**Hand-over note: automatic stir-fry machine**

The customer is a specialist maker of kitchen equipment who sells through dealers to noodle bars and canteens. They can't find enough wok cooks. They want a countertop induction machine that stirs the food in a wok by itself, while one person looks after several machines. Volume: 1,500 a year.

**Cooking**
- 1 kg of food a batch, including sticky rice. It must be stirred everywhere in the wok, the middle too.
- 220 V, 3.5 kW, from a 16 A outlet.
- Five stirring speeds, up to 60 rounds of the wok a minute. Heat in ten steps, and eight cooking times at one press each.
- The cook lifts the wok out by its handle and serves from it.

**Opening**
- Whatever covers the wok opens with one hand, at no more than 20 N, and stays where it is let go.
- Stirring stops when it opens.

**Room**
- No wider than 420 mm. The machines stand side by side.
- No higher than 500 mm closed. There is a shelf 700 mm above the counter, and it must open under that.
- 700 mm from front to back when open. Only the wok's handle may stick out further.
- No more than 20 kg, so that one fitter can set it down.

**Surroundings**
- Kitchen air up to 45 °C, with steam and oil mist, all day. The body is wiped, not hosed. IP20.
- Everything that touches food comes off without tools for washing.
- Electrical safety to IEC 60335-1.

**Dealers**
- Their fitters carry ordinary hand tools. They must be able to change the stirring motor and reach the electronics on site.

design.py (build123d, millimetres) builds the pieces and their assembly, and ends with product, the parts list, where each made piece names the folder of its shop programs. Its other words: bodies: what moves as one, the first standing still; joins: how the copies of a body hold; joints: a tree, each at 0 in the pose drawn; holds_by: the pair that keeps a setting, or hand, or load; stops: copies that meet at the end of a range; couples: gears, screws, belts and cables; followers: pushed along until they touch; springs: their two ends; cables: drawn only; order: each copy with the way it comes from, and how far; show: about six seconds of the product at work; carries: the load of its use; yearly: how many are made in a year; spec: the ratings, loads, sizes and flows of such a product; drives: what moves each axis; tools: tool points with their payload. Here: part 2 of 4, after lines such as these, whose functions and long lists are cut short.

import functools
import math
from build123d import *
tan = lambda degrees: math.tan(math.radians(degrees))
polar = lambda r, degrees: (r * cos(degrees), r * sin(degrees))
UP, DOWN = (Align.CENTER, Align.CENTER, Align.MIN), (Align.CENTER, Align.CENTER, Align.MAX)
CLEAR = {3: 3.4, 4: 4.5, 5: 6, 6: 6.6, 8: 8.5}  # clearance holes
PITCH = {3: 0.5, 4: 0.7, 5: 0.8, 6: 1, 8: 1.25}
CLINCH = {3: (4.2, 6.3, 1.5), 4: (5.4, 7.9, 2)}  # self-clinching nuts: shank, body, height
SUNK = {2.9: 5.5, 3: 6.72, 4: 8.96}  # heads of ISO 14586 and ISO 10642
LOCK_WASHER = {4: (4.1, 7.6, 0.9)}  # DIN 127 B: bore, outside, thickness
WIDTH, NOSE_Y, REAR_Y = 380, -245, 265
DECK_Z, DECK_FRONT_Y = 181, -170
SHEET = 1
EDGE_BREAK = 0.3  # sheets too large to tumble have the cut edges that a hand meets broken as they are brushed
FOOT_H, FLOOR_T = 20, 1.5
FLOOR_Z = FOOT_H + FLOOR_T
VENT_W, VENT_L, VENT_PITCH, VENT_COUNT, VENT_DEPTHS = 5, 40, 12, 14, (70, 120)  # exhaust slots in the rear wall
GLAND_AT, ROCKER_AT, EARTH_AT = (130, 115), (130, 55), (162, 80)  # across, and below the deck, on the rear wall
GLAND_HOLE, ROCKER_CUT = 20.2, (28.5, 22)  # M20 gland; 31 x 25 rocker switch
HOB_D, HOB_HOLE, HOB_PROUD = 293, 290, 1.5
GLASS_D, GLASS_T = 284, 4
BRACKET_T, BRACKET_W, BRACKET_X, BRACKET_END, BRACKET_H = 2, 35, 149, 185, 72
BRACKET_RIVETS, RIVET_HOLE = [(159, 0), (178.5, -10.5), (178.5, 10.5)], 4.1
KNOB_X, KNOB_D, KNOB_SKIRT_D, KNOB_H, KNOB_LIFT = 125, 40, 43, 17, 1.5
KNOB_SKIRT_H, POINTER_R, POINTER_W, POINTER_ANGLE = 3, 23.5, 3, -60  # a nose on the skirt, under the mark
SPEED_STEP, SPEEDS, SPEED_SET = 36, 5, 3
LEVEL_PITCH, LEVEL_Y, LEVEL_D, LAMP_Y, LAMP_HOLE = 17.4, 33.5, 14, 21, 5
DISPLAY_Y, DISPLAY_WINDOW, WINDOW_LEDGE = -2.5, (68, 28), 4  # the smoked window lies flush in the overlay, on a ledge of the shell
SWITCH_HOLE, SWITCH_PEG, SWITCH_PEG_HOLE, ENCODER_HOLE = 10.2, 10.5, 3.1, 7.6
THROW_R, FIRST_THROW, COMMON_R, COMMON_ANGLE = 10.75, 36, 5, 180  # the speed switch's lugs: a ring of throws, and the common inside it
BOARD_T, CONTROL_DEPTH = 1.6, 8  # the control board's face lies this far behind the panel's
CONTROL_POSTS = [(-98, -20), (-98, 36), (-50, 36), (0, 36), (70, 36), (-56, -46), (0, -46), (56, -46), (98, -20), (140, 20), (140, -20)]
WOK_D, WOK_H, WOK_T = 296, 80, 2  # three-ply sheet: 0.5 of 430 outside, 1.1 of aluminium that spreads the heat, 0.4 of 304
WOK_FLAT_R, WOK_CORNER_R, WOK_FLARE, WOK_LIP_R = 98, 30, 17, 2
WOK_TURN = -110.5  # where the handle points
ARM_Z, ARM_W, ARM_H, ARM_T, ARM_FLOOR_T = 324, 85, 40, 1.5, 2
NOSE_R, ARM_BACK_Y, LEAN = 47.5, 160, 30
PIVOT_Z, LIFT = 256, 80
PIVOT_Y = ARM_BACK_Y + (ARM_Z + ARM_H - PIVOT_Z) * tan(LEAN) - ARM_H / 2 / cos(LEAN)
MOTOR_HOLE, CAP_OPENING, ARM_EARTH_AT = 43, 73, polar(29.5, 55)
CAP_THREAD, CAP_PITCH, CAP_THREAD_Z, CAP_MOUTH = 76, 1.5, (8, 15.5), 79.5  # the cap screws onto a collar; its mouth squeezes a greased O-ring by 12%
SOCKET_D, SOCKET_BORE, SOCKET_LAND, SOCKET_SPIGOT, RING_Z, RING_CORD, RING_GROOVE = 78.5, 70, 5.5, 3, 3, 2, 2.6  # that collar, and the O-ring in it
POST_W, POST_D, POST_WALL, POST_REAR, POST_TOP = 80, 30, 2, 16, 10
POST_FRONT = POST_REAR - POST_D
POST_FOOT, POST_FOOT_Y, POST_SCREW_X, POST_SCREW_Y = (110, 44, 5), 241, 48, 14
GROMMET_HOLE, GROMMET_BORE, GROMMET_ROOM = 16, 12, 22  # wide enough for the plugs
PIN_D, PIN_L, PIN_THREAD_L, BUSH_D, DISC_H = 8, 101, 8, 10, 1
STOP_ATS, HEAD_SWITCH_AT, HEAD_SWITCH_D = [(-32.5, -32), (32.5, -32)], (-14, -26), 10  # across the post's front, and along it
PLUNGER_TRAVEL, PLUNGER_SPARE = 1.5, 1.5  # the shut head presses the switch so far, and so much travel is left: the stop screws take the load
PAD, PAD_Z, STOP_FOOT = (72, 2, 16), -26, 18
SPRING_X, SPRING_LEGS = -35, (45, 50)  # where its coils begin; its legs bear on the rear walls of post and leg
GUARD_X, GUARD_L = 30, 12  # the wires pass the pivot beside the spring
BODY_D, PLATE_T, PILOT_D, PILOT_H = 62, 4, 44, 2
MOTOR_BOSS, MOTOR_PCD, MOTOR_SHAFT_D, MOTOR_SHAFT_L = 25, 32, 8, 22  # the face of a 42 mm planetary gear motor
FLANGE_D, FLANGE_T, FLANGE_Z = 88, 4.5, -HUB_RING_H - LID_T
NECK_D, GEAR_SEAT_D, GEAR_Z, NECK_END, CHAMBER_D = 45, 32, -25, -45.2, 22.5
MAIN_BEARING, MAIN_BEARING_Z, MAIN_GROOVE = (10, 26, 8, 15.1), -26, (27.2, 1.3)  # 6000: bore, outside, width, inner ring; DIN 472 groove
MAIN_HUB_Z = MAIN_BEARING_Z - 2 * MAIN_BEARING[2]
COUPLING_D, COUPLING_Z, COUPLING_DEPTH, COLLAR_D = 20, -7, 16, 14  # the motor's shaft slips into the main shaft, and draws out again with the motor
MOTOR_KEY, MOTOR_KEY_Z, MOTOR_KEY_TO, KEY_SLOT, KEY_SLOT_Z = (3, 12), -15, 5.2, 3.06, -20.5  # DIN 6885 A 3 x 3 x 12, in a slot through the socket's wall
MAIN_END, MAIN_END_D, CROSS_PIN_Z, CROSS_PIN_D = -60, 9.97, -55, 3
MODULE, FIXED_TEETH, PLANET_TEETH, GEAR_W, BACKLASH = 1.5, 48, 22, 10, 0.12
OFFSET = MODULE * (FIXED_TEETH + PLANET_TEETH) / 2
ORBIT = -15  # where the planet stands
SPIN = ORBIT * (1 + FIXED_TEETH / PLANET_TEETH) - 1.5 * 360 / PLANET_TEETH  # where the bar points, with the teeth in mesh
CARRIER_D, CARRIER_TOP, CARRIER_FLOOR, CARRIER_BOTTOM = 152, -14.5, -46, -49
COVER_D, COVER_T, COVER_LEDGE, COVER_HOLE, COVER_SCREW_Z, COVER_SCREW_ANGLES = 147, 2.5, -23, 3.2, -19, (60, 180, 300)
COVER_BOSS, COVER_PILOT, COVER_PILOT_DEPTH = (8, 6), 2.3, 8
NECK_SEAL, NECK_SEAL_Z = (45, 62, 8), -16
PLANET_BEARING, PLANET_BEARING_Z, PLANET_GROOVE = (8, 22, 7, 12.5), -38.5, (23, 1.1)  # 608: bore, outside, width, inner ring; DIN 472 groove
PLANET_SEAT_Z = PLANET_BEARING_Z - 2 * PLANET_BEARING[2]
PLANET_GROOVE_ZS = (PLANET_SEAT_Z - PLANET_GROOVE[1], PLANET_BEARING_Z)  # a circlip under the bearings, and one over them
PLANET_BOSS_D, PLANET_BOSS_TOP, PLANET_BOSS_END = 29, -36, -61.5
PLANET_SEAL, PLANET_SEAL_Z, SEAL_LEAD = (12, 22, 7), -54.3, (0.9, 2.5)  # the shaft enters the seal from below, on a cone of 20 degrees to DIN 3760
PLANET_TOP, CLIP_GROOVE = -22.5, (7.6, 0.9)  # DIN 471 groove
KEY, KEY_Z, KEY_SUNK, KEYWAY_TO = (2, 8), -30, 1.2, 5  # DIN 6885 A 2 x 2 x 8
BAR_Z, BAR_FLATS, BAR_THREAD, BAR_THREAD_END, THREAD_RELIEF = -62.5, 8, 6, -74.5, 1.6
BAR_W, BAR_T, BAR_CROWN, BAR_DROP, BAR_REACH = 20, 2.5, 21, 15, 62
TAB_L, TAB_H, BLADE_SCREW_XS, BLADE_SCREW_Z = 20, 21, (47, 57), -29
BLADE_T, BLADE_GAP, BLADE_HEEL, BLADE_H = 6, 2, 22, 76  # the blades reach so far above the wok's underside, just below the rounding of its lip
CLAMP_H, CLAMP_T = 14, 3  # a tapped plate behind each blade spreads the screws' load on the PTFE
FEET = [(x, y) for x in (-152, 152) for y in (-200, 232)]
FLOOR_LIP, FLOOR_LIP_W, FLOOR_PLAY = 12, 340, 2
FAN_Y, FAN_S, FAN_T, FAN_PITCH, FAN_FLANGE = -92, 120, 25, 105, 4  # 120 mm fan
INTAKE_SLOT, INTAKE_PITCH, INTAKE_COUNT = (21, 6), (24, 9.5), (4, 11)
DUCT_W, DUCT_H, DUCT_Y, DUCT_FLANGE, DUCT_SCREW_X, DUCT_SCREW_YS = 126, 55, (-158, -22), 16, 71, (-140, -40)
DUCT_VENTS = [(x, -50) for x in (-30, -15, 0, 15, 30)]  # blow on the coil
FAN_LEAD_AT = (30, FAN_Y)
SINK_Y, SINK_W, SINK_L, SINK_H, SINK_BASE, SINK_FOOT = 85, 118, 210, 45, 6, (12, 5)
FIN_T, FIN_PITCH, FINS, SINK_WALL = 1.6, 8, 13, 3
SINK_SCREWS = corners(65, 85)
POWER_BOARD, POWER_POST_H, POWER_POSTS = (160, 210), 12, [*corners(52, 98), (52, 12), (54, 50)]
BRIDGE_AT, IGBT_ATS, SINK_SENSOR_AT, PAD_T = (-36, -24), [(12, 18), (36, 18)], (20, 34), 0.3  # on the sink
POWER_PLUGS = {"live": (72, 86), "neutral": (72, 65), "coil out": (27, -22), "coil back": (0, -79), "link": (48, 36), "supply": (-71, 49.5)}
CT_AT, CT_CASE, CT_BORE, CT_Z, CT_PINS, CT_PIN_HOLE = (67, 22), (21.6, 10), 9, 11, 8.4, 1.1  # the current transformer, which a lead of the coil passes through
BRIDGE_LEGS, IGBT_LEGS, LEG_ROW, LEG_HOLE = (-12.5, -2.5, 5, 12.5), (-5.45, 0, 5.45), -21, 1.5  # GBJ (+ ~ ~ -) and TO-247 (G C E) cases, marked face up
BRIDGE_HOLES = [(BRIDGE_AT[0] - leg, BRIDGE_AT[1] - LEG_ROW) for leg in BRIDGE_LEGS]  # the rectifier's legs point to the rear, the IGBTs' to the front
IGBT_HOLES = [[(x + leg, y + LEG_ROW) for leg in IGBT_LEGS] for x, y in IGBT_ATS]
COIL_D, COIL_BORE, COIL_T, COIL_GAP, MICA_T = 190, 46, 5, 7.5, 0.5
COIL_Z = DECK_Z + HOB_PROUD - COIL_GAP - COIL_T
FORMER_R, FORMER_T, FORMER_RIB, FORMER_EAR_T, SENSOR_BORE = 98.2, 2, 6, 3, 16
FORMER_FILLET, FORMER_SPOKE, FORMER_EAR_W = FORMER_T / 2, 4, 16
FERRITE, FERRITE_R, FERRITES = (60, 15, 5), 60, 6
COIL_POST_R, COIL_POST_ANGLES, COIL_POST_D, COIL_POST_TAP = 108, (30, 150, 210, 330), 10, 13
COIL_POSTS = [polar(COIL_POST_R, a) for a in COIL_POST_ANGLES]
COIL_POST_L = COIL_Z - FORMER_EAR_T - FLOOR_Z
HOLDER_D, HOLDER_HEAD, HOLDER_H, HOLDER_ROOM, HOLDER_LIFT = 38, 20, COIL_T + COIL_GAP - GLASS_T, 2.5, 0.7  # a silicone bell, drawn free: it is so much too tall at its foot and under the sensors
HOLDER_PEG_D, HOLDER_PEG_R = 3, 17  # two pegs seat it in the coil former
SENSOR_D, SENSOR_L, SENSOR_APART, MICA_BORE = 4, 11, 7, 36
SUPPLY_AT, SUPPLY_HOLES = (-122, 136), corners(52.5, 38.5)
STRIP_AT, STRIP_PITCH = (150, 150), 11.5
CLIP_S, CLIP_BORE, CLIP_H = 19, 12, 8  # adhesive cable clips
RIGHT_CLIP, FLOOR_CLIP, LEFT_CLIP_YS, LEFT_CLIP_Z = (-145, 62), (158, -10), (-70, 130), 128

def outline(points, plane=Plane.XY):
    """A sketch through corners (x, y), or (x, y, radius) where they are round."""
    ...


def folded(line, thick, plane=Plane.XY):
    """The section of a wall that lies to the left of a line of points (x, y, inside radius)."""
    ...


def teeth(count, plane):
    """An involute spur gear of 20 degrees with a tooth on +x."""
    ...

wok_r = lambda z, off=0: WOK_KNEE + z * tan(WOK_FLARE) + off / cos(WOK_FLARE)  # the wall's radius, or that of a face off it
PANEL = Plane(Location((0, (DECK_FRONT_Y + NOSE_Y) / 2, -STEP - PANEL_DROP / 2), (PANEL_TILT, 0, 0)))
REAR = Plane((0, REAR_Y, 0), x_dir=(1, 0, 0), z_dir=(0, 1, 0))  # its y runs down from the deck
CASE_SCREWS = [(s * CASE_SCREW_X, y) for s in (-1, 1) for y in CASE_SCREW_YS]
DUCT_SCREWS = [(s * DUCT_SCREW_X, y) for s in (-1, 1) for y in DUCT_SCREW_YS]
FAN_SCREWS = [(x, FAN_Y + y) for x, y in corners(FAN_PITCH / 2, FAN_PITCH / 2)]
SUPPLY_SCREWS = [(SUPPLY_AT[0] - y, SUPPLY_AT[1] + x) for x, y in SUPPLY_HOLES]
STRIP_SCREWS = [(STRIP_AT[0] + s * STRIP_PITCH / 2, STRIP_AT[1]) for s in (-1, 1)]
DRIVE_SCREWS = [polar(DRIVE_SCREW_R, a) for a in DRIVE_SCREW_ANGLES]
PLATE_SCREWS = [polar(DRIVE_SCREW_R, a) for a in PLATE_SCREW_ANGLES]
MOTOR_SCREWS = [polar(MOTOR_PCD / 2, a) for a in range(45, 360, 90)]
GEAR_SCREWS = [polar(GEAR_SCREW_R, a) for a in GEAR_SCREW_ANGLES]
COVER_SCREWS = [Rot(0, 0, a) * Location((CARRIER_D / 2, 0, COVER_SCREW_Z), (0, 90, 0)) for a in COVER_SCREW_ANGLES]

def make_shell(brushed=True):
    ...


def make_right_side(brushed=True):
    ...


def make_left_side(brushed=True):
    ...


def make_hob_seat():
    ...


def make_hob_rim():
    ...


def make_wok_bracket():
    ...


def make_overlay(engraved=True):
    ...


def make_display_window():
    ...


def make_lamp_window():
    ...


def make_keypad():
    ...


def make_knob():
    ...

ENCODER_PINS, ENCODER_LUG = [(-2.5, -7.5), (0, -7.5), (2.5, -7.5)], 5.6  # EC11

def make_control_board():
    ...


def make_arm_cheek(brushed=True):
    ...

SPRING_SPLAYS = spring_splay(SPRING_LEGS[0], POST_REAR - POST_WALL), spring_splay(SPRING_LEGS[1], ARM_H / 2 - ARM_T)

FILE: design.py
def make_pivot_pin():
    with BuildPart() as pin:
        Cylinder(PIN_D / 2, PIN_L)  # M8 at both ends
        chamfer(pin.edges().filter_by(GeomType.CIRCLE), 0.9)
    return pin.part


def make_stop_pad():
    with BuildPart() as pad:
        with BuildSketch():
            RectangleRounded(PAD[0], PAD[2], 2)
        extrude(amount=PAD[1])
    return pad.part


# Drive

PLATE_END, PLATE_BORE = -PLATE_T - PILOT_H, 12
PLATE_RIM = [(PILOT_D / 2 - 0.42, PLATE_END), (PILOT_D / 2 - 0.02, PLATE_END + 0.4), (PILOT_D / 2 - 0.02, -PLATE_T), (BODY_D / 2, -PLATE_T), (BODY_D / 2, -0.3), (BODY_D / 2 - 0.3, 0)]
PLATE_RECESS = [(MOTOR_BOSS / 2 + 0.35, 0), (MOTOR_BOSS / 2 + 0.05, -0.3), (MOTOR_BOSS / 2 + 0.05, -2.7), (PLATE_BORE / 2, -2.7)]


def make_motor_plate():
    with BuildPart() as plate:
        revolve(outline([(PLATE_BORE / 2, PLATE_END), *PLATE_RIM, *PLATE_RECESS], Plane.XZ), Axis.Z)
        with Locations(*PLATE_SCREWS):
            CounterSinkHole(CLEAR[3] / 2, SUNK[3] / 2, counter_sink_angle=90)
        with Locations(*DRIVE_SCREWS):
            Hole(CLEAR[4] / 2)
        with Locations(*[Location((x, y, PLATE_END), (180, 0, 0)) for x, y in MOTOR_SCREWS]):
            CounterSinkHole(CLEAR[4] / 2, SUNK[4] / 2, counter_sink_angle=90)
    return plate.part


HOUSING_UPPER = [(BODY_D / 2 - 0.5, -PLATE_T), (BODY_D / 2, -PLATE_T - 0.5), (BODY_D / 2, FLANGE_Z), (FLANGE_D / 2, FLANGE_Z)]
HOUSING_LOWER = [(GEAR_SEAT_D / 2 - 0.5, NECK_END), (GEAR_SEAT_D / 2 - 0.02, NECK_END + 0.5), (GEAR_SEAT_D / 2 - 0.02, GEAR_Z), (NECK_D / 2 - 0.6, GEAR_Z), (NECK_D / 2, GEAR_Z + 1.5),
                 (NECK_D / 2, FLANGE_Z - FLANGE_T), (FLANGE_D / 2, FLANGE_Z - FLANGE_T)]
HOUSING_SEAT = [(MAIN_BEARING[1] / 2 + 0.4, NECK_END), (MAIN_BEARING[1] / 2, NECK_END + 0.4), (MAIN_BEARING[1] / 2, MAIN_BEARING_Z), (CHAMBER_D / 2, MAIN_BEARING_Z)]
HOUSING_PILOT = [(PILOT_D / 2 + 0.4, -PLATE_T), (PILOT_D / 2, -PLATE_T - 0.4), (PILOT_D / 2, PLATE_END - 0.3), (CHAMBER_D / 2, PLATE_END - 0.3)]
GEAR_TAP, PLATE_TAP, DRIVE_TAP = 8, 5, 6.2  # depths of the threads; all are blind, so that no steam passes
DRIVE_DRILL = 7.3  # drilled short and tapped with a bottoming tap, so that the flange keeps a floor under the drill's point


def make_bearing_housing():
    with BuildPart() as housing:
        revolve(outline(HOUSING_UPPER + HOUSING_LOWER[::-1] + HOUSING_SEAT + HOUSING_PILOT[::-1], Plane.XZ), Axis.Z)
        with Locations((0, 0, MAIN_HUB_Z)):
            Cylinder(MAIN_GROOVE[0] / 2, MAIN_GROOVE[1], align=DOWN, mode=Mode.SUBTRACT)
        for places, level, side, d, deep, drilled in ((PLATE_SCREWS, -PLATE_T, DOWN, 3, PLATE_TAP, PLATE_TAP + 2), (DRIVE_SCREWS, -PLATE_T, DOWN, 4, DRIVE_TAP, DRIVE_DRILL),
                                                      (GEAR_SCREWS, GEAR_Z, UP, 3, GEAR_TAP, GEAR_TAP + 2)):
            with Locations(*[(x, y, level) for x, y in places]):
                Cylinder(d / 2, deep, align=side, mode=Mode.SUBTRACT)
                Cylinder((d - PITCH[d]) / 2, drilled, align=side, mode=Mode.SUBTRACT)
    return housing.part


MAIN_STEM = [(MAIN_END_D / 2 - 0.5, MAIN_END), (MAIN_END_D / 2, MAIN_END + 0.5), (MAIN_END_D / 2, MAIN_HUB_Z), (MAIN_BEARING[0] / 2, MAIN_HUB_Z), (MAIN_BEARING[0] / 2, MAIN_BEARING_Z)]
MAIN_HEAD = [(COLLAR_D / 2, MAIN_BEARING_Z), (COLLAR_D / 2, MAIN_BEARING_Z + 1), (COUPLING_D / 2, MAIN_BEARING_Z + 1), (COUPLING_D / 2, COUPLING_Z)]


def make_main_shaft():
    bore = MOTOR_SHAFT_D / 2
    with BuildPart() as shaft:
        revolve(outline([(0, MAIN_END), *MAIN_STEM, *MAIN_HEAD, (bore + 0.4, COUPLING_Z), (bore, COUPLING_Z - 0.4), (bore, COUPLING_Z - COUPLING_DEPTH), (0, COUPLING_Z - COUPLING_DEPTH - 1.5)], Plane.XZ), Axis.Z)
        with BuildSketch(Plane.YZ):
            SlotCenterPoint((0, COUPLING_Z), (0, KEY_SLOT_Z), KEY_SLOT)
        extrude(amount=COUPLING_D, mode=Mode.SUBTRACT)
        with Locations(Location((0, 0, CROSS_PIN_Z), (90, 0, 0))):
            Cylinder(CROSS_PIN_D / 2, COUPLING_D, mode=Mode.SUBTRACT)
    return shaft.part


def make_fixed_gear():
    with BuildPart() as gear:
        extrude(teeth(FIXED_TEETH, Plane.XY.offset(GEAR_Z)), GEAR_W, dir=(0, 0, -1))
        with Locations((0, 0, GEAR_Z)):
            CounterSinkHole(GEAR_SEAT_D / 2, GEAR_SEAT_D / 2 + 0.4, counter_sink_angle=90)
        with Locations(*GEAR_SCREWS):
            Hole(CLEAR[3] / 2, depth=-2 * NECK_END)
    return gear.part


PLANET_HUB_D = 12


def make_planet_gear():
    hub = PLANET_HUB_D / 2
    with BuildPart() as gear:
        extrude(teeth(PLANET_TEETH, Plane.XY.offset(GEAR_Z)), GEAR_W, dir=(0, 0, -1))
        revolve(outline([(0, GEAR_Z), (0, PLANET_BEARING_Z), (hub, PLANET_BEARING_Z), (hub, GEAR_Z - GEAR_W, 0.8), (2 * hub, GEAR_Z - GEAR_W), (2 * hub, GEAR_Z)], Plane.XZ), Axis.Z)
        with Locations((0, 0, PLANET_BEARING_Z)):
            Cylinder(PLANET_BEARING[0] / 2, GEAR_Z - PLANET_BEARING_Z, align=UP, mode=Mode.SUBTRACT)
            Cone(PLANET_BEARING[0] / 2 + 0.3, PLANET_BEARING[0] / 2 - 0.7, 1, align=UP, mode=Mode.SUBTRACT)
            Box(KEYWAY_TO, KEY[0], GEAR_Z - PLANET_BEARING_Z, align=(Align.MIN, Align.CENTER, Align.MIN), mode=Mode.SUBTRACT)
    return gear.part


BAR_SEAT_END = BAR_Z - BAR_T + 0.2  # short of the bar's underside, so that the nut clamps the bar


def make_planet_shaft():
    r, seal, thread, groove = PLANET_BEARING[0] / 2, PLANET_SEAL[0] / 2, BAR_THREAD / 2, CLIP_GROOVE[0] / 2
    with BuildPart() as shaft:
        revolve(outline([(0, PLANET_TOP), (r - 0.4, PLANET_TOP), (r, PLANET_TOP - 0.4), (r, GEAR_Z + CLIP_GROOVE[1]), (groove, GEAR_Z + CLIP_GROOVE[1]), (groove, GEAR_Z), (r, GEAR_Z), (r, PLANET_SEAT_Z),
                         (seal - SEAL_LEAD[0], PLANET_SEAT_Z), (seal, PLANET_SEAT_Z - SEAL_LEAD[1]), (seal, BAR_SEAT_END), (thread - 0.7, BAR_SEAT_END), (thread - 0.7, BAR_SEAT_END - THREAD_RELIEF), (thread, BAR_SEAT_END - THREAD_RELIEF),
                         (thread, BAR_THREAD_END + 0.7), (thread - 0.7, BAR_THREAD_END), (0, BAR_THREAD_END)], Plane.XZ), Axis.Z)
        with Locations(*[(0, s * (BAR_FLATS / 2 + 2), BAR_Z) for s in (-1, 1)]):  # the two flats that drive the bar
            Box(2 * seal, 4, BAR_T, align=DOWN, mode=Mode.SUBTRACT)
        with BuildSketch(Plane.YZ.offset(r - KEY_SUNK)):
            with Locations((0, KEY_Z)):
                SlotOverall(KEY[1], KEY[0], rotation=90)
        extrude(amount=r, mode=Mode.SUBTRACT)
    return shaft.part


def carrier_casting(stock=0.0):
    """The carrier before it is bored; stock stands on the hub's top."""
    r, rise = CARRIER_D / 2, CARRIER_TOP - COVER_LEDGE
    bosses = [(0, COLLAR_D / 2, MAIN_HUB_Z + stock, COUPLING_D / 2 - 0.5, MAIN_END), (OFFSET, PLANET_BOSS_D / 2, PLANET_BOSS_TOP, PLANET_BOSS_D / 2, PLANET_BOSS_END)]
    with BuildPart() as casting:
        revolve(outline([(0, CARRIER_BOTTOM), (r - 0.7, CARRIER_BOTTOM, 5), (r, CARRIER_TOP), (COVER_D / 2 + 0.15, CARRIER_TOP), (COVER_D / 2 + 0.15 - rise * tan(3.5), COVER_LEDGE),
                         (r - 3.9, COVER_LEDGE), (r - 4.8, CARRIER_FLOOR, 2), (0, CARRIER_FLOOR)], Plane.XZ), Axis.Z)
        for x, upper, top, lower, end in bosses:
            section = [(0, top), (upper, top), (upper + 0.6, CARRIER_FLOOR, 1), (upper + 1.6, CARRIER_FLOOR), (lower + 1.7, CARRIER_BOTTOM), (lower + 0.6, CARRIER_BOTTOM, 1), (lower, end), (0, end)]
            revolve(outline(section, Plane.XZ.shift_origin((x, 0, 0))), Axis((x, 0, 0), (0, 0, 1)))
    return casting.part


def make_carrier():
    seat, mouth = PLANET_BEARING[1] / 2, PLANET_BEARING[1] / 2 + 0.4
    bore = [(0, PLANET_BOSS_TOP), (mouth, PLANET_BOSS_TOP), (seat, PLANET_BOSS_TOP - 0.4), (seat, PLANET_BOSS_END + 0.4), (mouth, PLANET_BOSS_END), (0, PLANET_BOSS_END)]
    with BuildPart() as carrier:
        add(carrier_casting())
        Hole(MAIN_BEARING[0] / 2, depth=-2 * MAIN_END)
        revolve(outline(bore, Plane.XZ.shift_origin((OFFSET, 0, 0))), Axis((OFFSET, 0, 0), (0, 0, 1)), mode=Mode.SUBTRACT)
        with Locations(*[(OFFSET, 0, z) for z in PLANET_GROOVE_ZS]):
            Cylinder(PLANET_GROOVE[0] / 2, PLANET_GROOVE[1], align=UP, mode=Mode.SUBTRACT)
        with Locations(Location((0, 0, CROSS_PIN_Z), (90, 0, 0))):
            Cylinder(CROSS_PIN_D / 2, 2 * COUPLING_D, mode=Mode.SUBTRACT)
        with Locations(*COVER_SCREWS):
            CounterSinkHole(COVER_HOLE / 2, SUNK[2.9] / 2, 4, counter_sink_angle=90)  # the screws lie flush, so that the lid passes them
    return carrier.part


def make_carrier_cover(drilled=True):
    r, web, seat, end = COVER_D / 2, CARRIER_TOP - COVER_T, NECK_SEAL[1] / 2, NECK_SEAL_Z - NECK_SEAL[2] - 0.3
    with BuildPart() as cover:
        revolve(outline([(seat - 4, CARRIER_TOP), (r, CARRIER_TOP), (r - (CARRIER_TOP - COVER_LEDGE) * tan(3.5), COVER_LEDGE), (r - 2.6, COVER_LEDGE), (r - 2.8, web, 1), (seat + 2.9, web, 1), (seat + 2.7, end),
                         (seat + 0.4, end), (seat, end + 0.8), (seat, NECK_SEAL_Z), (seat - 4, NECK_SEAL_Z)], Plane.XZ), Axis.Z)
        with BuildSketch(Plane.XY.offset(web)), PolarLocations(r - 1.5 - COVER_BOSS[0] / 2, len(COVER_SCREWS), COVER_SCREW_ANGLES[0]):
            RectangleRounded(*COVER_BOSS, 1)
        extrude(amount=COVER_LEDGE - web + 0.5, taper=1)
        if drilled:
            with Locations(*COVER_SCREWS):
                Cylinder(COVER_PILOT / 2, (CARRIER_D - COVER_D) / 2 + COVER_PILOT_DEPTH, align=DOWN, mode=Mode.SUBTRACT)
    return cover.part


# Stirrer: its origin is the middle of the bar's top

TAB_Y = BAR_W / 2 + BAR_T  # the inner face of a tab
BLADE_TOP = -BAR_DROP - 2 * BAR_T
WOK_UNDER_BAR = DECK_Z + HOB_PROUD - ARM_Z - BAR_Z


def make_stirrer_bar():
    half = [(BAR_REACH, -BAR_DROP), (BAR_CROWN, -BAR_DROP, BAR_T), (BAR_CROWN, 0, BAR_T)]
    with BuildPart() as tab:
        extrude(folded([(-BAR_W / 2 + 1, -BAR_DROP), (-TAB_Y - BAR_T, -BAR_DROP, BAR_T), (-TAB_Y - BAR_T, -BAR_DROP - TAB_H)], BAR_T, Plane.YZ.offset(BAR_REACH)), TAB_L, dir=(-1, 0, 0))
        fillet(tab.edges().filter_by(Axis.Y).group_by(Axis.Z)[0], 3)
        with Locations(*[Location((x, -TAB_Y, BLADE_SCREW_Z), (90, 0, 0)) for x in BLADE_SCREW_XS]):
            Cylinder(CLEAR[3] / 2, 3 * BAR_T, mode=Mode.SUBTRACT)
    with BuildPart() as bar:
        extrude(folded(half + [(-p[0], *p[1:]) for p in half[::-1]], BAR_T, Plane.XZ), BAR_W / 2, both=True)
        fillet([e for e in bar.edges().filter_by(Axis.Z) if e.center().X * e.center().Y > 0 and abs(e.center().X) > BAR_REACH - 1], 12)
        with PolarLocations(0, 2):
            add(tab.part)
        with BuildSketch():
            Circle(PLANET_SEAL[0] / 2 + 0.1)
            Rectangle(BAR_W, BAR_FLATS + 0.2, mode=Mode.INTERSECT)
        extrude(amount=-BAR_T, mode=Mode.SUBTRACT)
    return bar.part


def blade_corners():
    """The blade follows the wok's floor and wall at a gap; it stands beside the bar's middle, which costs it some reach. Past the bar's end it rises toward the wok's rim."""
    low, top = WOK_UNDER_BAR + WOK_T + BLADE_GAP, WOK_UNDER_BAR + BLADE_H
    reach = lambda z: math.sqrt((wok_r(z - WOK_UNDER_BAR, -WOK_T - BLADE_GAP) - OFFSET) ** 2 - TAB_Y**2)
    root, past = BAR_REACH - TAB_L - 1, BAR_REACH + 3
    return [(BLADE_HEEL, low, 3), (reach(low), low, WOK_CORNER_R - WOK_T - BLADE_GAP), (reach(top), top, 1.5), (past, top, 3), (past, BLADE_TOP, 3), (root, BLADE_TOP, 2), (root, low + 34, 10), (BLADE_HEEL, low + 24, 10)]


def make_blade():
    with BuildPart() as blade:
        extrude(outline(blade_corners()), BLADE_T, dir=(0, 0, 1))
        with Locations(*[(x, BLADE_SCREW_Z) for x in BLADE_SCREW_XS]):
            Hole(CLEAR[3] / 2, depth=BLADE_T)
    return blade.part


def make_blade_clamp(tapped=True):
    """It lies as the blade does."""
    with BuildPart() as clamp:
        with BuildSketch():
            with Locations((BAR_REACH - TAB_L / 2, BLADE_SCREW_Z)):
                RectangleRounded(TAB_L, CLAMP_H, 3)
            if tapped:
                with Locations(*[(x, BLADE_SCREW_Z) for x in BLADE_SCREW_XS]):
                    Circle(1.5, mode=Mode.SUBTRACT)  # M3
        extrude(amount=CLAMP_T)
    return clamp.part


# Inside the base

FLOOR_FRONT, FLOOR_REAR, FLOOR_W = NOSE_Y + FLOOR_PLAY, REAR_Y - FLOOR_PLAY, WIDTH - 2 * FLOOR_PLAY
SINK_FIXINGS = [(x, SINK_Y + y) for x, y in SINK_SCREWS]
FLOOR_HOLES = {CLEAR[4]: CASE_SCREWS + DUCT_SCREWS + FAN_SCREWS + SINK_FIXINGS + COIL_POSTS, CLEAR[3]: SUPPLY_SCREWS, CLEAR[8]: FEET, CLINCH[3][0]: STRIP_SCREWS}


def make_floor(brushed=True):
    setback = 2 * FLOOR_T
    with BuildPart() as floor:
        extrude(folded([(FLOOR_FRONT, FLOOR_LIP), (FLOOR_FRONT, -FLOOR_T, FLOOR_T), (FLOOR_REAR, -FLOOR_T, FLOOR_T), (FLOOR_REAR, FLOOR_LIP)], FLOOR_T, Plane.YZ), FLOOR_LIP_W / 2, both=True)
        with Locations((0, (FLOOR_FRONT + FLOOR_REAR) / 2)):
            Box(FLOOR_W, FLOOR_REAR - FLOOR_FRONT - 2 * setback - 2, FLOOR_T, align=DOWN)
        with BuildSketch():
            for d, places in FLOOR_HOLES.items():
                with Locations(*places):
                    Circle(d / 2)
            with Locations((0, FAN_Y)), GridLocations(*INTAKE_PITCH, *INTAKE_COUNT):
                SlotOverall(*INTAKE_SLOT)
        extrude(amount=-FLOOR_T, mode=Mode.SUBTRACT)
        if brushed:  # both margins, by which the machine is lifted, the lips, and the intake slots
            margins = floor.edges().filter_by(GeomType.LINE).filter_by(lambda e: abs(e.center().X) > FLOOR_LIP_W / 2 + 0.1 and e.length > 2 * FLOOR_T)
            slots = [wire for wire in floor.faces().sort_by(Axis.Z)[0].inner_wires() if wire.length > 2 * INTAKE_SLOT[0]]
            chamfer(margins + floor.edges().filter_by(Axis.X).group_by(Axis.Z)[-1] + [edge for wire in slots for edge in wire.edges()], EDGE_BREAK)
    return floor.part


def make_duct():
    x, (front, rear) = DUCT_W / 2, DUCT_Y
    half = [(x + DUCT_FLANGE, SHEET), (x, SHEET, SHEET), (x, DUCT_H, SHEET)]
    start = front + 2 * SHEET + 1
    with BuildPart() as duct:
        extrude(folded(half + [(-p[0], *p[1:]) for p in half[::-1]], SHEET, Plane.XZ.offset(-rear)), rear - start, dir=(0, -1, 0))
        extrude(folded([(start + 1, DUCT_H), (front, DUCT_H, SHEET), (front, 1)], SHEET, Plane.YZ), x - 2 * SHEET - 0.5, both=True)
        with Locations(*DUCT_SCREWS):
            Cylinder(CLINCH[4][0] / 2, SHEET, align=UP, mode=Mode.SUBTRACT)
        with BuildSketch(Plane.XY.offset(DUCT_H)):
            with Locations(*DUCT_VENTS):
                SlotOverall(VENT_L, VENT_W, rotation=90)
            with Locations(FAN_LEAD_AT):
                Circle(GROMMET_HOLE / 2)
        extrude(amount=-SHEET, mode=Mode.SUBTRACT)
    return duct.part


def sink_corners():
    """The extruded section: fins hang from the base, and the outer walls end in feet."""
    x, root = SINK_W / 2, SINK_H - SINK_BASE
    side = [(x, SINK_H), (x, SINK_FOOT[1]), (x + SINK_FOOT[0], SINK_FOOT[1]), (x + SINK_FOOT[0], 0), (x - SINK_WALL, 0), (x - SINK_WALL, root)]
    fins = [(c + s * FIN_T / 2, z) for c in (FIN_PITCH * (FINS // 2 - k) for k in range(FINS)) for s, z in ((1, root), (1, 3), (-1, 3), (-1, root))]
    return side + fins + [(-a, z) for a, z in side[::-1]]


SINK_TAPS = [*POWER_POSTS, BRIDGE_AT, *IGBT_ATS, SINK_SENSOR_AT]  # M3, each between two fins


def make_heat_sink():
    with BuildPart() as sink:
        extrude(outline(sink_corners(), Plane.XZ), SINK_L / 2, both=True)
        with Locations(*[(x, y, SINK_H) for x, y in SINK_TAPS]):
            Cylinder(1.5, SINK_BASE, align=DOWN, mode=Mode.SUBTRACT)
        with Locations(*SINK_SCREWS):  # M4
            Cylinder(2, SINK_FOOT[1], align=UP, mode=Mode.SUBTRACT)
    return sink.part


def make_power_board():
    with BuildPart() as board:
        with BuildSketch():
            Rectangle(*POWER_BOARD)
            with Locations(*POWER_POSTS):
                Circle(1.6, mode=Mode.SUBTRACT)
            with Locations(*[at for holes in (BRIDGE_HOLES, *IGBT_HOLES) for at in holes]):
                Circle(LEG_HOLE / 2, mode=Mode.SUBTRACT)
            with Locations(*[POWER_PLUGS[name] for name in ("live", "neutral", "coil out", "coil back")]):  # under the M4 screw terminals
                Circle(2.15, mode=Mode.SUBTRACT)
            with Locations(CT_AT), GridLocations(0, CT_PINS, 1, 2):
                Circle(CT_PIN_HOLE / 2, mode=Mode.SUBTRACT)
        extrude(amount=BOARD_T)
    return board.part


def make_coil_former():
    """Its origin is the middle of the face that the coil lies on. Coil and ferrite bars stand clear of its rounded corners."""
    t, r, draft = FORMER_T, FORMER_FILLET, 0.12
    rim, hub, ledge, low = COIL_D / 2 + r, COIL_BORE / 2 - r, r + 0.2, -t - FORMER_RIB
    long, wide = (side + 2 * ledge for side in FERRITE[:2])
    with BuildPart() as cradle:  # the pocket of a ferrite bar
        Box(long + 2 * (t + ledge), wide + 2 * (t + ledge), t, align=DOWN)
        with BuildSketch(Plane.XY.offset(-t)):
            RectangleRounded(long + 2 * t, wide + 2 * t, ledge + t)
        extrude(amount=-FORMER_RIB, taper=1)
        with BuildSketch(Plane.XY.offset(low)):
            RectangleRounded(long, wide, ledge)
        extrude(amount=FORMER_RIB, taper=1, mode=Mode.SUBTRACT)
        fillet([e for e in cradle.edges().filter_by_position(Axis.Z, -t - 0.01, -t + 0.01) if abs(e.center().X) < long / 2 + t + r / 2 and abs(e.center().Y) < wide / 2 + t + r / 2], r)
    with BuildPart() as former:
        revolve(outline([(SENSOR_BORE / 2, 0), (hub - t, 0, r), (hub - t + draft, COIL_T), (hub - draft, COIL_T), (hub, 0, r), (rim, 0, r), (rim + draft, COIL_T), (FORMER_R - draft, COIL_T),
                         (FORMER_R, 0), (FORMER_R - draft, low), (rim + draft, low), (rim, -t, r), (SENSOR_BORE / 2, -t)], Plane.XZ), Axis.Z)
        with BuildSketch() as windows:  # between the spokes, for the cooling air
            Circle(rim - ledge)
            with PolarLocations(rim / 2, FERRITES):
                Rectangle(rim, wide + 2 * (t + ledge), mode=Mode.SUBTRACT)
            with PolarLocations(rim / 2, FERRITES, 180 / FERRITES):
                Rectangle(rim, FORMER_SPOKE, mode=Mode.SUBTRACT)
            fillet(windows.vertices(), r)
            with PolarLocations(HOLDER_PEG_R, 2):
                Circle(HOLDER_PEG_D / 2 + 0.1)
        extrude(amount=-t, mode=Mode.SUBTRACT)
        with PolarLocations(FERRITE_R, FERRITES):
            add(cradle.part)
        with BuildSketch():
            for angle in COIL_POST_ANGLES:
                with Locations(Location(polar(COIL_POST_R - 6, angle), angle)):
                    SlotCenterToCenter(12, FORMER_EAR_W)
            Circle(rim + 1, mode=Mode.SUBTRACT)
            with Locations(*COIL_POSTS):
                Circle(CLEAR[4] / 2, mode=Mode.SUBTRACT)
        extrude(amount=-FORMER_EAR_T)
        on_rim = lambda p: abs(math.hypot(p.X, p.Y) - FORMER_R) < draft and min(math.dist((p.X, p.Y), at) for at in COIL_POSTS) < FORMER_EAR_W
        fillet([e for e in former.edges().filter_by_position(Axis.Z, -FORMER_EAR_T - 0.01, 0.01) if on_rim(e @ 0.5)], r)  # the ears' roots
    return former.part


def make_coil_post():
    with BuildPart() as post:
        Cylinder(COIL_POST_D / 2, COIL_POST_L, align=UP)
        chamfer(post.edges().filter_by(GeomType.CIRCLE), 0.4)
        with Locations(Location((0, 0, COIL_POST_L)), Location((0, 0, 0), (180, 0, 0))):  # M4
            Cylinder(2, COIL_POST_TAP, align=DOWN, mode=Mode.SUBTRACT)
            Cylinder(1.65, COIL_POST_TAP + 3, align=DOWN, mode=Mode.SUBTRACT)
    return post.part


SENSOR_Z = HOLDER_H - SENSOR_D / 2  # thermistor and thermal fuse touch the glass

def make_sensor_holder():
    r, head = HOLDER_D / 2, HOLDER_HEAD / 2
    with BuildPart() as holder:
        revolve(outline([(0, HOLDER_H), (head, HOLDER_H), (r, 1.5), (r, -HOLDER_LIFT), (r - 1.5, -HOLDER_LIFT), (r - 1.5, 0.7), (head - 0.5, HOLDER_H - 1.5), (head - 1, HOLDER_ROOM), (0, HOLDER_ROOM)], Plane.XZ), Axis.Z)
        with Locations((0, 0, -FORMER_T)), PolarLocations(HOLDER_PEG_R, 2):
            Cylinder(HOLDER_PEG_D / 2, FORMER_T + HOLDER_ROOM, align=UP)
        with Locations((0, -SENSOR_APART / 2, HOLDER_H), (0, SENSOR_APART / 2, HOLDER_H)):
            Box(SENSOR_L + 0.4, SENSOR_D, SENSOR_D - HOLDER_LIFT, align=DOWN, mode=Mode.SUBTRACT)
            Cylinder(1.5, HOLDER_H, align=DOWN, mode=Mode.SUBTRACT)  # for the leads
    return holder.part


def make_mica_sheet():
    with BuildPart() as sheet:
        Cylinder(COIL_D / 2 + 2, MICA_T, align=UP)
        Hole(MICA_BORE / 2)
    return sheet.part


# Bought parts

HEADS = {"pan": {3: (5.6, 2.4), 4: (8, 3.1)}, "cap": {3: (5.5, 3), 4: (7, 4), 5: (8.5, 5)}, "button": {3: (5.7, 1.65)}}
HEXAGONS = {3: (5.5, 2.4), 4: (7, 3.2), 6: (10, 4.8), 8: (13, 6.8)}


@functools.cache
def make_screw(kind, d, long):
    with BuildPart() as screw:
        Cylinder(d / 2, long, align=DOWN)
        chamfer(screw.edges().group_by(Axis.Z)[0], 0.12 * d)
        if kind == "sunk":
            Cone(d / 2, SUNK[d] / 2, (SUNK[d] - d) / 2, align=DOWN)
        if kind == "hexagon":
            with BuildSketch():
                RegularPolygon(HEXAGONS[d][0] / 2, 6, major_radius=False)
            extrude(amount=0.7 * d)
        wide, high = HEADS[kind][d] if kind in HEADS else (d, 0)
        if high:
            Cylinder(wide / 2, high, align=UP)
            fillet(screw.edges().group_by(Axis.Z)[-1], high * {"pan": 0.5, "cap": 0.1, "button": 0.8}[kind])
        if kind != "hexagon":
            with BuildSketch(Plane.XY.offset(high)):
                if kind == "pan":
                    Rectangle(0.55 * wide, 0.2 * d)
                    Rectangle(0.2 * d, 0.55 * wide)
                else:
                    RegularPolygon({"cap": 0.41, "set": 0.25}.get(kind, 0.32) * d, 6, major_radius=False)
            extrude(amount=-0.4 * d, mode=Mode.SUBTRACT)
    return screw.part


@functools.cache
def make_nut(d, dome=False, locking=0):
    """A plain nut, a dome nut, or one with a locking collar that brings it to that height."""
    across, high = HEXAGONS[d]
    with BuildPart() as nut:
        with BuildSketch():
            RegularPolygon(across / 2, 6, major_radius=False)
        extrude(amount=0.8 * d if dome else high)
        if dome:
            revolve(outline([(0, 0), (0.475 * across, 0), (0.475 * across, 2 * d, 0.45 * across), (0, 2 * d)], Plane.XZ), Axis.Z)
        if locking:
            Cylinder(0.47 * across, locking, align=UP)
        Cylinder(d / 2, max(1.2 * d, locking), align=UP, mode=Mode.SUBTRACT)
    return nut.part


@functools.cache
def make_lock_washer(d):
    bore, outside, thick = LOCK_WASHER[d]
    with BuildPart() as washer:
        Cylinder(outside / 2, thick, align=UP)
        Hole(bore / 2)
        with Locations(Location((outside / 2, 0, thick / 2), (30, 0, 0))):
            Box(outside / 2, 0.3, 4 * thick, mode=Mode.SUBTRACT)
    return washer.part


def make_wing_nut():
    with BuildPart() as nut:
        Cone(6, 4.8, 7.8, align=UP)
        for s in (-1, 1):
            extrude(outline([(s * 4.5, 2.8), (s * 5.5, 2.8), (s * 11.5, 7.2), (s * 15, 13.8, 1), (s * 10.2, 15.6, 1), (s * 4.5, 7.8)], Plane.XZ), 1.2, both=True)
        Hole(BAR_THREAD / 2)
    return nut.part


def make_rivet_nut():
    with BuildPart() as nut:
        revolve(outline([(2.35, 0.5), (3.45, 0.5), (3.45, 0), (3, 0), (3, -POST_WALL), (4.05, -POST_WALL), (4.05, -POST_WALL - 1.2), (2.95, -POST_WALL - 1.2), (2.95, -10), (2, -10), (2, -5.5), (2.35, -5.5)], Plane.XZ), Axis.Z)
    return nut.part


def make_o_ring():
    with BuildPart() as ring:
        Torus((CAP_THREAD + RING_CORD) / 2, RING_CORD / 2)
    return ring.part


def make_edge_guard():
    """Its origin is on the edge that it covers."""
    half = POST_WALL / 2
    with BuildPart() as guard:
        extrude(outline([(-half - 1, -5), (-half - 1, 1.2, 1.5), (half + 1, 1.2, 1.5), (half + 1, -5), (half, -5), (half, 0), (-half, 0), (-half, -5)], Plane.YZ), GUARD_L / 2, both=True)
    return guard.part


def make_cable_clip():
    """The cables run along y."""
    with BuildPart() as clip:
        Box(CLIP_S, CLIP_S, 1.5, align=UP)
        with Locations(Location((0, 0, CLIP_H), (90, 0, 0))):
            Cylinder(CLIP_BORE / 2 + 1.2, 6)
            Cylinder(CLIP_BORE / 2, 6, mode=Mode.SUBTRACT)
        with Locations((0, 0, CLIP_H)):
            Box(1.5, 6, CLIP_BORE, align=UP, mode=Mode.SUBTRACT)
    return clip.part


@functools.cache
def make_ring(bore, outside, high, edge=0):
    """A washer, a bearing's ring, a coil or a plain disc."""
    with BuildPart() as ring:
        Cylinder(outside / 2, high, align=UP)
        if bore:
            Hole(bore / 2)
        if edge:
            chamfer(ring.edges().filter_by(GeomType.CIRCLE), edge)
    return ring.part


@functools.cache
def make_clinch_nut(d):
    shank, body, high = CLINCH[d]
    with BuildPart() as nut:
        Cylinder(body / 2, high, align=UP)
        Cylinder(shank / 2, 0.9, align=DOWN)
        Hole(d / 2)
    return nut.part


def make_standoff():
    with BuildPart() as standoff:
        with BuildSketch():
            RegularPolygon(2.75, 6, major_radius=False)
        extrude(amount=POWER_POST_H)
        Cylinder(1.5, 6, align=DOWN)
        with Locations((0, 0, POWER_POST_H)):
            Hole(1.5, depth=7)
    return standoff.part


def make_blind_rivet():
    back = -BRACKET_T - SHEET
    with BuildPart() as rivet:
        revolve(outline([(0, -0.5), (1.2, -0.5), (1.2, 1.5), (2.9, 1.3, 2), (4.2, 0.5), (4.2, 0), (2, 0), (2, back), (2.9, back), (2.9, back - 2), (2, back - 4), (0, back - 5)], Plane.XZ), Axis.Z)
    return rivet.part


@functools.cache
def make_seal(d, outside, wide):
    r, h = d / 2, (outside - d) / 2
    ring = [(0.93, 0), (1, 0.1), (1, 0.9), (0.93, 1), (0.76, 1), (0.72, 0.95), (0.72, 0.28)]
    lip = [(0.3, 0.28), (0.3, 0.56), (0.4, 0.66), (0.36, 0.88), (0.23, 0.95), (0.01, 0.76), (0, 0.74), (0, 0.7), (0.2, 0.28), (0.22, 0)]
    with BuildPart() as seal:
        revolve(outline([(r + a * h, b * wide) for a, b in ring] + [(r + a * wide, b * wide) for a, b in lip], Plane.XZ), Axis.Z)
    return seal.part


@functools.cache
def make_circlip(bore, outside, thick, gap):
    with BuildPart() as clip:
        Cylinder(outside / 2, thick, align=UP)
        Hole(bore / 2)
        Box(gap, outside, thick, align=(Align.CENTER, Align.MAX, Align.MIN), mode=Mode.SUBTRACT)
    return clip.part


def make_key():
    with BuildPart() as key:
        with BuildSketch(Plane.YZ):
            SlotOverall(KEY[1], KEY[0], rotation=90)
        extrude(amount=KEY[0])
    return key.part


def make_bush():
    with BuildPart() as bush:
        revolve(outline([(4.03, 1), (7.5, 1), (7.5, 0), (BUSH_D / 2, 0), (BUSH_D / 2, -3.7), (BUSH_D / 2 - 0.3, -4.5), (4.03, -4.5)], Plane.XZ), Axis.Z)
    return bush.part


def make_disc_spring():
    with BuildPart() as disc:
        revolve(outline([(4.1, DISC_H), (4.6, DISC_H), (8, 0.9), (8, 0), (7.5, 0), (4.1, DISC_H - 0.9)], Plane.XZ), Axis.Z)
    return disc.part


def make_grommet(panel):
    r, bore = GROMMET_HOLE / 2, GROMMET_BORE / 2
    with BuildPart() as grommet:
        revolve(outline([(bore, 2, 0.4), (r + 2, 2, 0.8), (r + 2, 0, 0.8), (r, 0), (r, -panel), (r + 2, -panel, 0.8), (r + 2, -panel - 2, 0.8), (bore, -panel - 2, 0.4)], Plane.XZ), Axis.Z)
    return grommet.part


def make_foot():
    with BuildPart() as foot:
        Cone(12.6, 15, FOOT_H, align=DOWN)
        fillet(foot.edges().group_by(Axis.Z)[0], 1.8)
        Cylinder(14, 2, align=DOWN, mode=Mode.SUBTRACT)
    return foot.part


def make_foot_stud():
    with BuildPart() as stud:
        Cylinder(4, 20, align=UP)
        Cylinder(14, 2, align=DOWN)
    return stud.part


MOTOR_L, MOTOR_TAB_X = 117, 14
PROTECTOR, PROTECTOR_Y = (15, 7, 3.6), 12  # on the motor's brush cap


def make_gear_motor():
    with BuildPart() as motor:
        Cylinder(21, 50, align=UP)
        Cylinder(20.9, MOTOR_L, align=UP)
        fillet(motor.edges().group_by(Axis.Z)[-1], 1.2)
        Cylinder(MOTOR_BOSS / 2, 2.5, align=DOWN)
        with Locations((0, 0, MOTOR_L)):
            Cylinder(6.7, 2, align=UP)
            with Locations((-MOTOR_TAB_X, 0), (MOTOR_TAB_X, 0)):  # terminals
                Box(0.5, 3.8, 6, align=UP)
        with Locations(*MOTOR_SCREWS):
            Cylinder(2, 8, align=UP, mode=Mode.SUBTRACT)
        Cylinder(MOTOR_SHAFT_D / 2 + 0.1, 16.2, mode=Mode.SUBTRACT)
    return motor.part


def make_motor_shaft():
    with BuildPart() as shaft:
        with Locations((0, 0, -MOTOR_SHAFT_L)):
            Cylinder(MOTOR_SHAFT_D / 2, MOTOR_SHAFT_L + 8, align=UP)
        chamfer(shaft.edges().group_by(Axis.Z)[0], 0.5)
        with BuildSketch(Plane.YZ):
            with Locations((0, MOTOR_KEY_Z)):
                SlotOverall(MOTOR_KEY[1], MOTOR_KEY[0], rotation=90)
        extrude(amount=MOTOR_KEY_TO)
    return shaft.part


def make_motor_protector():
    with BuildPart() as protector:
        Box(*PROTECTOR, align=UP)
        fillet(protector.edges().filter_by(Axis.X), 1)
    return protector.part


def make_flat_shaft(d, start, end, flat, flat_l):
    """The shaft of a bought unit, with its flat toward +x at the end."""
    with BuildPart() as shaft:
        with Locations((0, 0, (start + end) / 2)):
            Cylinder(d / 2, abs(end - start))
        with Locations((flat, 0, end)):
            Box(d, d, 2 * flat_l, mode=Mode.SUBTRACT)
    return shaft.part


def make_speed_switch():
    with BuildPart() as switch:
        Cylinder(13, 14.5, align=DOWN)
        Cylinder(5, 7, align=UP)
        with Locations((-SWITCH_PEG, 0)):
            Cylinder(1.4, 1.8, align=UP)
        for r, count, angle in ((THROW_R, 360 // SPEED_STEP, FIRST_THROW), (COMMON_R, 1, COMMON_ANGLE)):
            with Locations((0, 0, -14.5)), PolarLocations(r, count, angle):
                Box(0.5, 2, 6, align=DOWN)
        Cylinder(3.05, 14, mode=Mode.SUBTRACT)
    return switch.part


def make_panel_nut(d, across, high):
    with BuildPart() as nut:
        with BuildSketch():
            RegularPolygon(across / 2, 6, major_radius=False)
            Circle(d / 2, mode=Mode.SUBTRACT)
        extrude(amount=high)
    return nut.part


def make_encoder():
    """Its origin is on the board."""
    with BuildPart() as encoder:
        Box(12, 12, 6.5, align=UP)
        Cylinder(3.5, 11.5, align=UP)
        with Locations((-ENCODER_LUG, 0), (ENCODER_LUG, 0)):
            Box(0.6, 2.1, 3, align=DOWN)
        with Locations(*[(x, y, 1.7) for x, y in ENCODER_PINS]):
            Box(0.8, 0.4, 5, align=DOWN)
            Box(0.8, 2, 0.4, align=(Align.CENTER, Align.MIN, Align.MAX))
        with Locations((0, 0, 3.5)):
            Cylinder(3.05, 8, align=UP, mode=Mode.SUBTRACT)
    return encoder.part


def make_head_switch():
    with BuildPart() as switch:
        Cylinder(HEAD_SWITCH_D / 2, 6, align=DOWN)
        Cylinder(4.4, 15, align=DOWN)
        with BuildSketch():
            RegularPolygon(6.5, 6, major_radius=False)
        extrude(amount=2)
        with Locations((-2.5, 0, -15), (2.5, 0, -15)):
            Box(0.5, 2.8, 4, align=DOWN)
        with Locations((0, 0, 2)):
            Hole(2.05, depth=8 + PLUNGER_SPARE)
    return switch.part


def make_rocker_switch():
    with BuildPart() as switch:
        Box(31, 25, 2.2, align=UP)
        Box(ROCKER_CUT[0] - 0.1, ROCKER_CUT[1] - 0.1, 17, align=DOWN)
        with Locations(*[(s * ROCKER_CUT[0] / 2, 0, -SHEET) for s in (-1, 1)]):  # catches
            Box(1, 8, 2, align=DOWN)
        with Locations(*[(x, y, -17) for x in (0, 10) for y in (-5.5, 5.5)]):
            Box(0.8, 6.3, 9, align=DOWN)
        Box(25, 19, 10, mode=Mode.SUBTRACT)
        Cylinder(1.05, 22, rotation=(90, 0, 0), mode=Mode.SUBTRACT)
    return switch.part


def make_rocker():
    with BuildPart() as rocker:
        extrude(outline([(-11.5, -1), (11.5, -1), (11, 5), (0, 4.2), (-11, 5)], Plane.XZ), 9.3, both=True)
        Cylinder(1, 21.6, rotation=(90, 0, 0))
    return rocker.part


def make_gland():
    with BuildPart() as gland:
        Cylinder(10, 8, align=DOWN)
        Cylinder(10.6, 27, align=UP)
        with BuildSketch(Plane.XY, Plane.XY.offset(12)):
            RegularPolygon(12.5, 6, major_radius=False)
        extrude(amount=6.5)
        Hole(5.05)
    return gland.part


@functools.cache
def make_ring_terminal(hole=4.3):
    with BuildPart() as terminal:
        Cylinder(hole - 0.05, LUG_T, align=UP)
        Box(8, 4, LUG_T, align=(Align.MIN, Align.CENTER, Align.MIN))
        with Locations(Location((7, 0, 2), (0, 90, 0))):
            Cylinder(2, 9, align=UP)
        Hole(hole / 2)
    return terminal.part


def make_terminal_strip():
    with BuildPart() as strip:
        Box(33.5, 21, 4, align=UP)
        with GridLocations(STRIP_PITCH, 0, 3, 1):
            Box(10.5, 21, 9, align=UP)
            with GridLocations(0, 10.8, 1, 2):
                Cylinder(3.8, 17.5, align=UP)
            with Locations((0, 0, 4.5)):
                Cylinder(2.05, 21, rotation=(90, 0, 0), mode=Mode.SUBTRACT)
        with GridLocations(STRIP_PITCH, 0, 2, 1):
            Hole(1.8)
            with Locations((0, 0, 4)):
                Cylinder(3, 14, align=UP, mode=Mode.SUBTRACT)
    return strip.part


def make_power_supply():
    with BuildPart() as supply:
        Box(129, 97, 4, align=UP)
        with Locations((-8.5, 0)):
            Box(112, 97, 30, align=UP)
        with Locations((55, -12)):
            Box(15, 68, 17, align=UP)
            with GridLocations(0, 9.5, 1, 8):
                Box(15, 1.5, 25, align=UP)
        with Locations((-8.5, 0, 30)), GridLocations(16, 16, 6, 5):
            Cylinder(4, 2, mode=Mode.SUBTRACT)
        with Locations(*SUPPLY_HOLES):
            Cylinder(1.5, 3, align=UP, mode=Mode.SUBTRACT)
    return supply.part


def make_fan_frame():
    with BuildPart() as frame:
        with BuildSketch(Plane.XY, Plane.XY.offset(FAN_T - FAN_FLANGE)):
            RectangleRounded(FAN_S, FAN_S, 6)
        extrude(amount=FAN_FLANGE)
        Cylinder(FAN_S / 2 - 0.2, FAN_T, align=UP)
        Hole(57.8)
        with Locations((0, 0, FAN_T)):
            Cylinder(21, 3.4, align=DOWN)
            Box(117, 4.4, 3.4, align=DOWN)
            Box(4.4, 117, 3.4, align=DOWN)
            Cylinder(2, 18, align=DOWN)
        with GridLocations(FAN_PITCH, FAN_PITCH, 2, 2):
            Hole(2.15)
    return frame.part


def make_fan_rotor():
    with BuildPart() as rotor:
        with Locations((0, 0, 11)):
            Cylinder(21, 20.4)
            with PolarLocations(37, 7):
                Box(36, 26, 1.4, rotation=(38, 0, 0))
        with Locations((0, 0, FAN_T)):
            Hole(2.05, depth=18.2)
    return rotor.part


def make_fan_grid(meshes, hole, thick):
    """The guard, or the frame of the grease screen."""
    with BuildPart() as grid:
        with BuildSketch():
            RectangleRounded(FAN_S, FAN_S, 6)
            with GridLocations(96 / meshes, 96 / meshes, meshes, meshes):
                Rectangle(96 / meshes - 1, 96 / meshes - 1, mode=Mode.SUBTRACT)
            with GridLocations(FAN_PITCH, FAN_PITCH, 2, 2):
                Circle(hole / 2, mode=Mode.SUBTRACT)
        extrude(amount=thick)
    return grid.part


def make_power_device(wide, thick, legs, lift):
    """A rectifier or transistor on its back, with its legs bent up into the board. Its origin is at its screw."""
    with BuildPart() as device:
        with Locations((0, -4.5)):
            Box(wide, 21, thick, align=UP)
        with Locations(*[(x, LEG_ROW, 2.2) for x in legs]):
            Box(1.2, 7, 0.6, align=(Align.CENTER, Align.MIN, Align.MIN))
            Box(1.2, 0.6, POWER_POST_H + BOARD_T - lift - 0.7, align=UP)
        Hole(1.75)
    return device.part


def make_current_transformer():
    wide, thick = CT_CASE
    with BuildPart() as transformer:
        with BuildSketch(Plane.XZ):
            Rectangle(wide, CT_Z, align=UP[1:])
            with Locations((0, CT_Z)):
                Circle(wide / 2)
                Circle(CT_BORE / 2, mode=Mode.SUBTRACT)
        extrude(amount=thick / 2, both=True)
        with GridLocations(0, CT_PINS, 1, 2):
            Cylinder(0.4, 3, align=DOWN)
    return transformer.part


def make_thermal_pad():
    with BuildPart() as pad:
        with Locations((0, -5.5)):
            Box(22, 28, PAD_T, align=UP)
        Hole(1.55)
    return pad.part


def make_ferrite():
    with BuildPart() as bar:
        Box(*FERRITE, align=DOWN)
    return bar.part


def make_plug():
    with BuildPart() as plug:
        Cylinder(18, 22, align=UP)
        Cone(8, 12, 26, align=DOWN)
        with Locations((-9.5, 0, 22), (9.5, 0, 22)):
            Cylinder(2.4, 19, align=UP)
    return plug.part


# Where things stand

AT_DECK, AT_FLOOR, AT_ARM = Pos(0, 0, DECK_Z), Pos(0, 0, FLOOR_Z), Pos(0, 0, ARM_Z)
AT_PANEL, AT_REAR = AT_DECK * PANEL.location, AT_DECK * REAR.location
AT_CONTROL = AT_PANEL * Pos(0, 0, -CONTROL_DEPTH - BOARD_T)
AT_SPEED = AT_PANEL * Pos(-KNOB_X, 0) * Rot(0, 0, 180 - SPEED_SET * SPEED_STEP - POINTER_ANGLE)
AT_HEAT = AT_PANEL * Pos(KNOB_X, 0) * Rot(0, 0, 30)
AT_WOK = Pos(0, 0, DECK_Z + HOB_PROUD) * Rot(0, 0, WOK_TURN)
AT_LEG = Location((0, PIVOT_Y, PIVOT_Z), (LEAN, 0, 0))
AT_POST_FRONT = AT_LEG * Plane.XZ.offset(-POST_FRONT).location
AT_SPRING = AT_LEG * Plane.YZ.offset(SPRING_X).location * Rot(0, 0, SPRING_SPLAYS[0])
AT_CARRIER = AT_ARM * Rot(0, 0, ORBIT)
AT_PLANET = AT_ARM * Pos(*polar(OFFSET, ORBIT)) * Rot(0, 0, SPIN)
AT_BAR = AT_PLANET * Pos(0, 0, BAR_Z)
AT_SINK = AT_FLOOR * Pos(0, SINK_Y)
AT_POWER = AT_SINK * Pos(0, 0, SINK_H + POWER_POST_H)
AT_COIL = Pos(0, 0, COIL_Z)
AT_ROCKER = AT_REAR * Pos(*ROCKER_AT)
AT_EARTH = AT_REAR * Pos(*EARTH_AT, -SHEET) * Rot(180, 0, 0)
AT_ARM_EARTH = AT_ARM * Pos(*ARM_EARTH_AT, ARM_FLOOR_T)
AT_BRACE, AT_CAP = AT_DECK * Pos(0, POST_FOOT_Y, -SHEET), AT_ARM * Pos(0, 0, ARM_H)
AT_PLUG = Location((-40, REAR_Y + 110, 18), (0, -90, 0))
FLIP, HALVES = Rot(180, 0, 0), [Rot(0, 0, 0), Rot(0, 0, 180)]
PIVOT_ENDS = [AT_LEG * Rot(0, s * 90, 0) for s in (-1, 1)]
BLADE_SCREWS = [AT_BAR * half * Location((x, -TAB_Y - BAR_T, BLADE_SCREW_Z), (90, 0, 0)) for half in HALVES for x in BLADE_SCREW_XS]
STOP_GAP = ARM_H / 2 - ARM_FLOOR_T + POST_FRONT  # between the post's front and the leg's
ROCKER_TILT = 8
LUG_T, WASHER_T = 0.8, LOCK_WASHER[4][2]
SECOND_LUG = LUG_T + WASHER_T + HEXAGONS[4][1]  # the cord's earth lies under a nut of its own; the leads to supply and arm under a second
EARTH_LUGS = [AT_EARTH * Pos(0, 0, z) * Rot(0, 0, a) for z, a in ((0, -90), (SECOND_LUG, 180), (SECOND_LUG + LUG_T, 90))]
EARTH_WASHERS = [AT_EARTH * Pos(0, 0, LUG_T), AT_EARTH * Pos(0, 0, SECOND_LUG + 2 * LUG_T), AT_ARM_EARTH * Pos(0, 0, LUG_T)]
WALL_X = WIDTH / 2 - SHEET
CLIPS = [Location((WALL_X, *RIGHT_CLIP), (90, -90, 0)), AT_FLOOR * Pos(*FLOOR_CLIP), *[Location((-WALL_X, y, LEFT_CLIP_Z), (0, 90, 0)) for y in LEFT_CLIP_YS]]

if __name__ == "__main__":
    bracket, cheek, knob, blade, coil_post, ferrite = make_wok_bracket(), make_arm_cheek(), make_knob(), make_blade(), make_coil_post(), make_ferrite()
    foot, foot_stud, blind_rivet, blade_clamp, bush, disc, standoff = make_foot(), make_foot_stud(), make_blind_rivet(), make_blade_clamp(), make_bush(), make_disc_spring(), make_standoff()
    igbt, thermal_pad, sensor = make_power_device(16, 5, IGBT_LEGS, PAD_T), make_thermal_pad(), make_ring(0, SENSOR_D, SENSOR_L)
    clip, rivet_nut, panel_nut = make_cable_clip(), make_rivet_nut(), make_panel_nut(10, 14, 2.5)
    under_floor = lambda x, y, extra=0: AT_FLOOR * Pos(x, y, -FLOOR_T - extra) * FLIP
    main_levels = [MAIN_BEARING_Z - k * MAIN_BEARING[2] for k in (1, 2)]
    planet_levels = [PLANET_BEARING_Z - k * PLANET_BEARING[2] for k in (2, 1)]
    assembly = Compound(children=[
        AT_DECK * make_shell(),  # Shell-1
        AT_DECK * make_left_side(),  # Left side-1
        AT_DECK * make_right_side(),  # Right side-1
        AT_DECK * make_hob_seat(),  # Hob seat-1
        AT_DECK * make_hob_rim(),  # Hob rim-1
        AT_DECK * Pos(0, 0, HOB_PROUD - GLASS_T) * make_ring(0, GLASS_D, GLASS_T),  # Hob glass-1
        *[AT_DECK * half * bracket for half in HALVES],  # Wok bracket
        *[AT_DECK * half * Pos(x, y, BRACKET_T) * blind_rivet for half in HALVES for x, y in BRACKET_RIVETS],  # Bracket rivet
        *[AT_FLOOR * Pos(x, y, SHEET) * make_clinch_nut(4) for x, y in CASE_SCREWS],  # Case nut
        AT_PANEL * make_overlay(),  # Overlay-1
        AT_PANEL * Pos(0, DISPLAY_Y) * make_display_window(),  # Display window-1
        AT_PANEL * Pos(0, LAMP_Y) * make_lamp_window(),  # Lamp window-1
        AT_PANEL * make_keypad(),  # Keypad-1
        *[AT_PANEL * Pos(x, y) * FLIP * make_ring(3, CLINCH[3][0], CONTROL_DEPTH) for x, y in CONTROL_POSTS],  # Panel standoff
        AT_CONTROL * make_control_board(),  # Control board-1
        *[AT_CONTROL * Pos(x, y) * FLIP * make_screw("pan", 3, 6) for x, y in CONTROL_POSTS],  # Control board screw
        AT_CONTROL * Pos(KNOB_X, 0, BOARD_T) * make_encoder(),  # Heat encoder-1
        AT_HEAT * Rot(0, 0, 180) * make_flat_shaft(6, 3.6 - CONTROL_DEPTH, 21.5 - CONTROL_DEPTH, 4.5, 7),  # Heat encoder shaft-1
        AT_PANEL * Pos(-KNOB_X, 0, -SHEET) * make_speed_switch(),  # Speed switch-1
        AT_SPEED * Rot(0, 0, 180) * make_flat_shaft(6, -7.9, 14, 4.5, 7),  # Speed switch shaft-1
        AT_PANEL * Pos(-KNOB_X, 0) * panel_nut,  # Speed switch nut-1
        *[at * Pos(0, 0, KNOB_LIFT) * knob for at in (AT_SPEED, AT_HEAT)],  # Knob
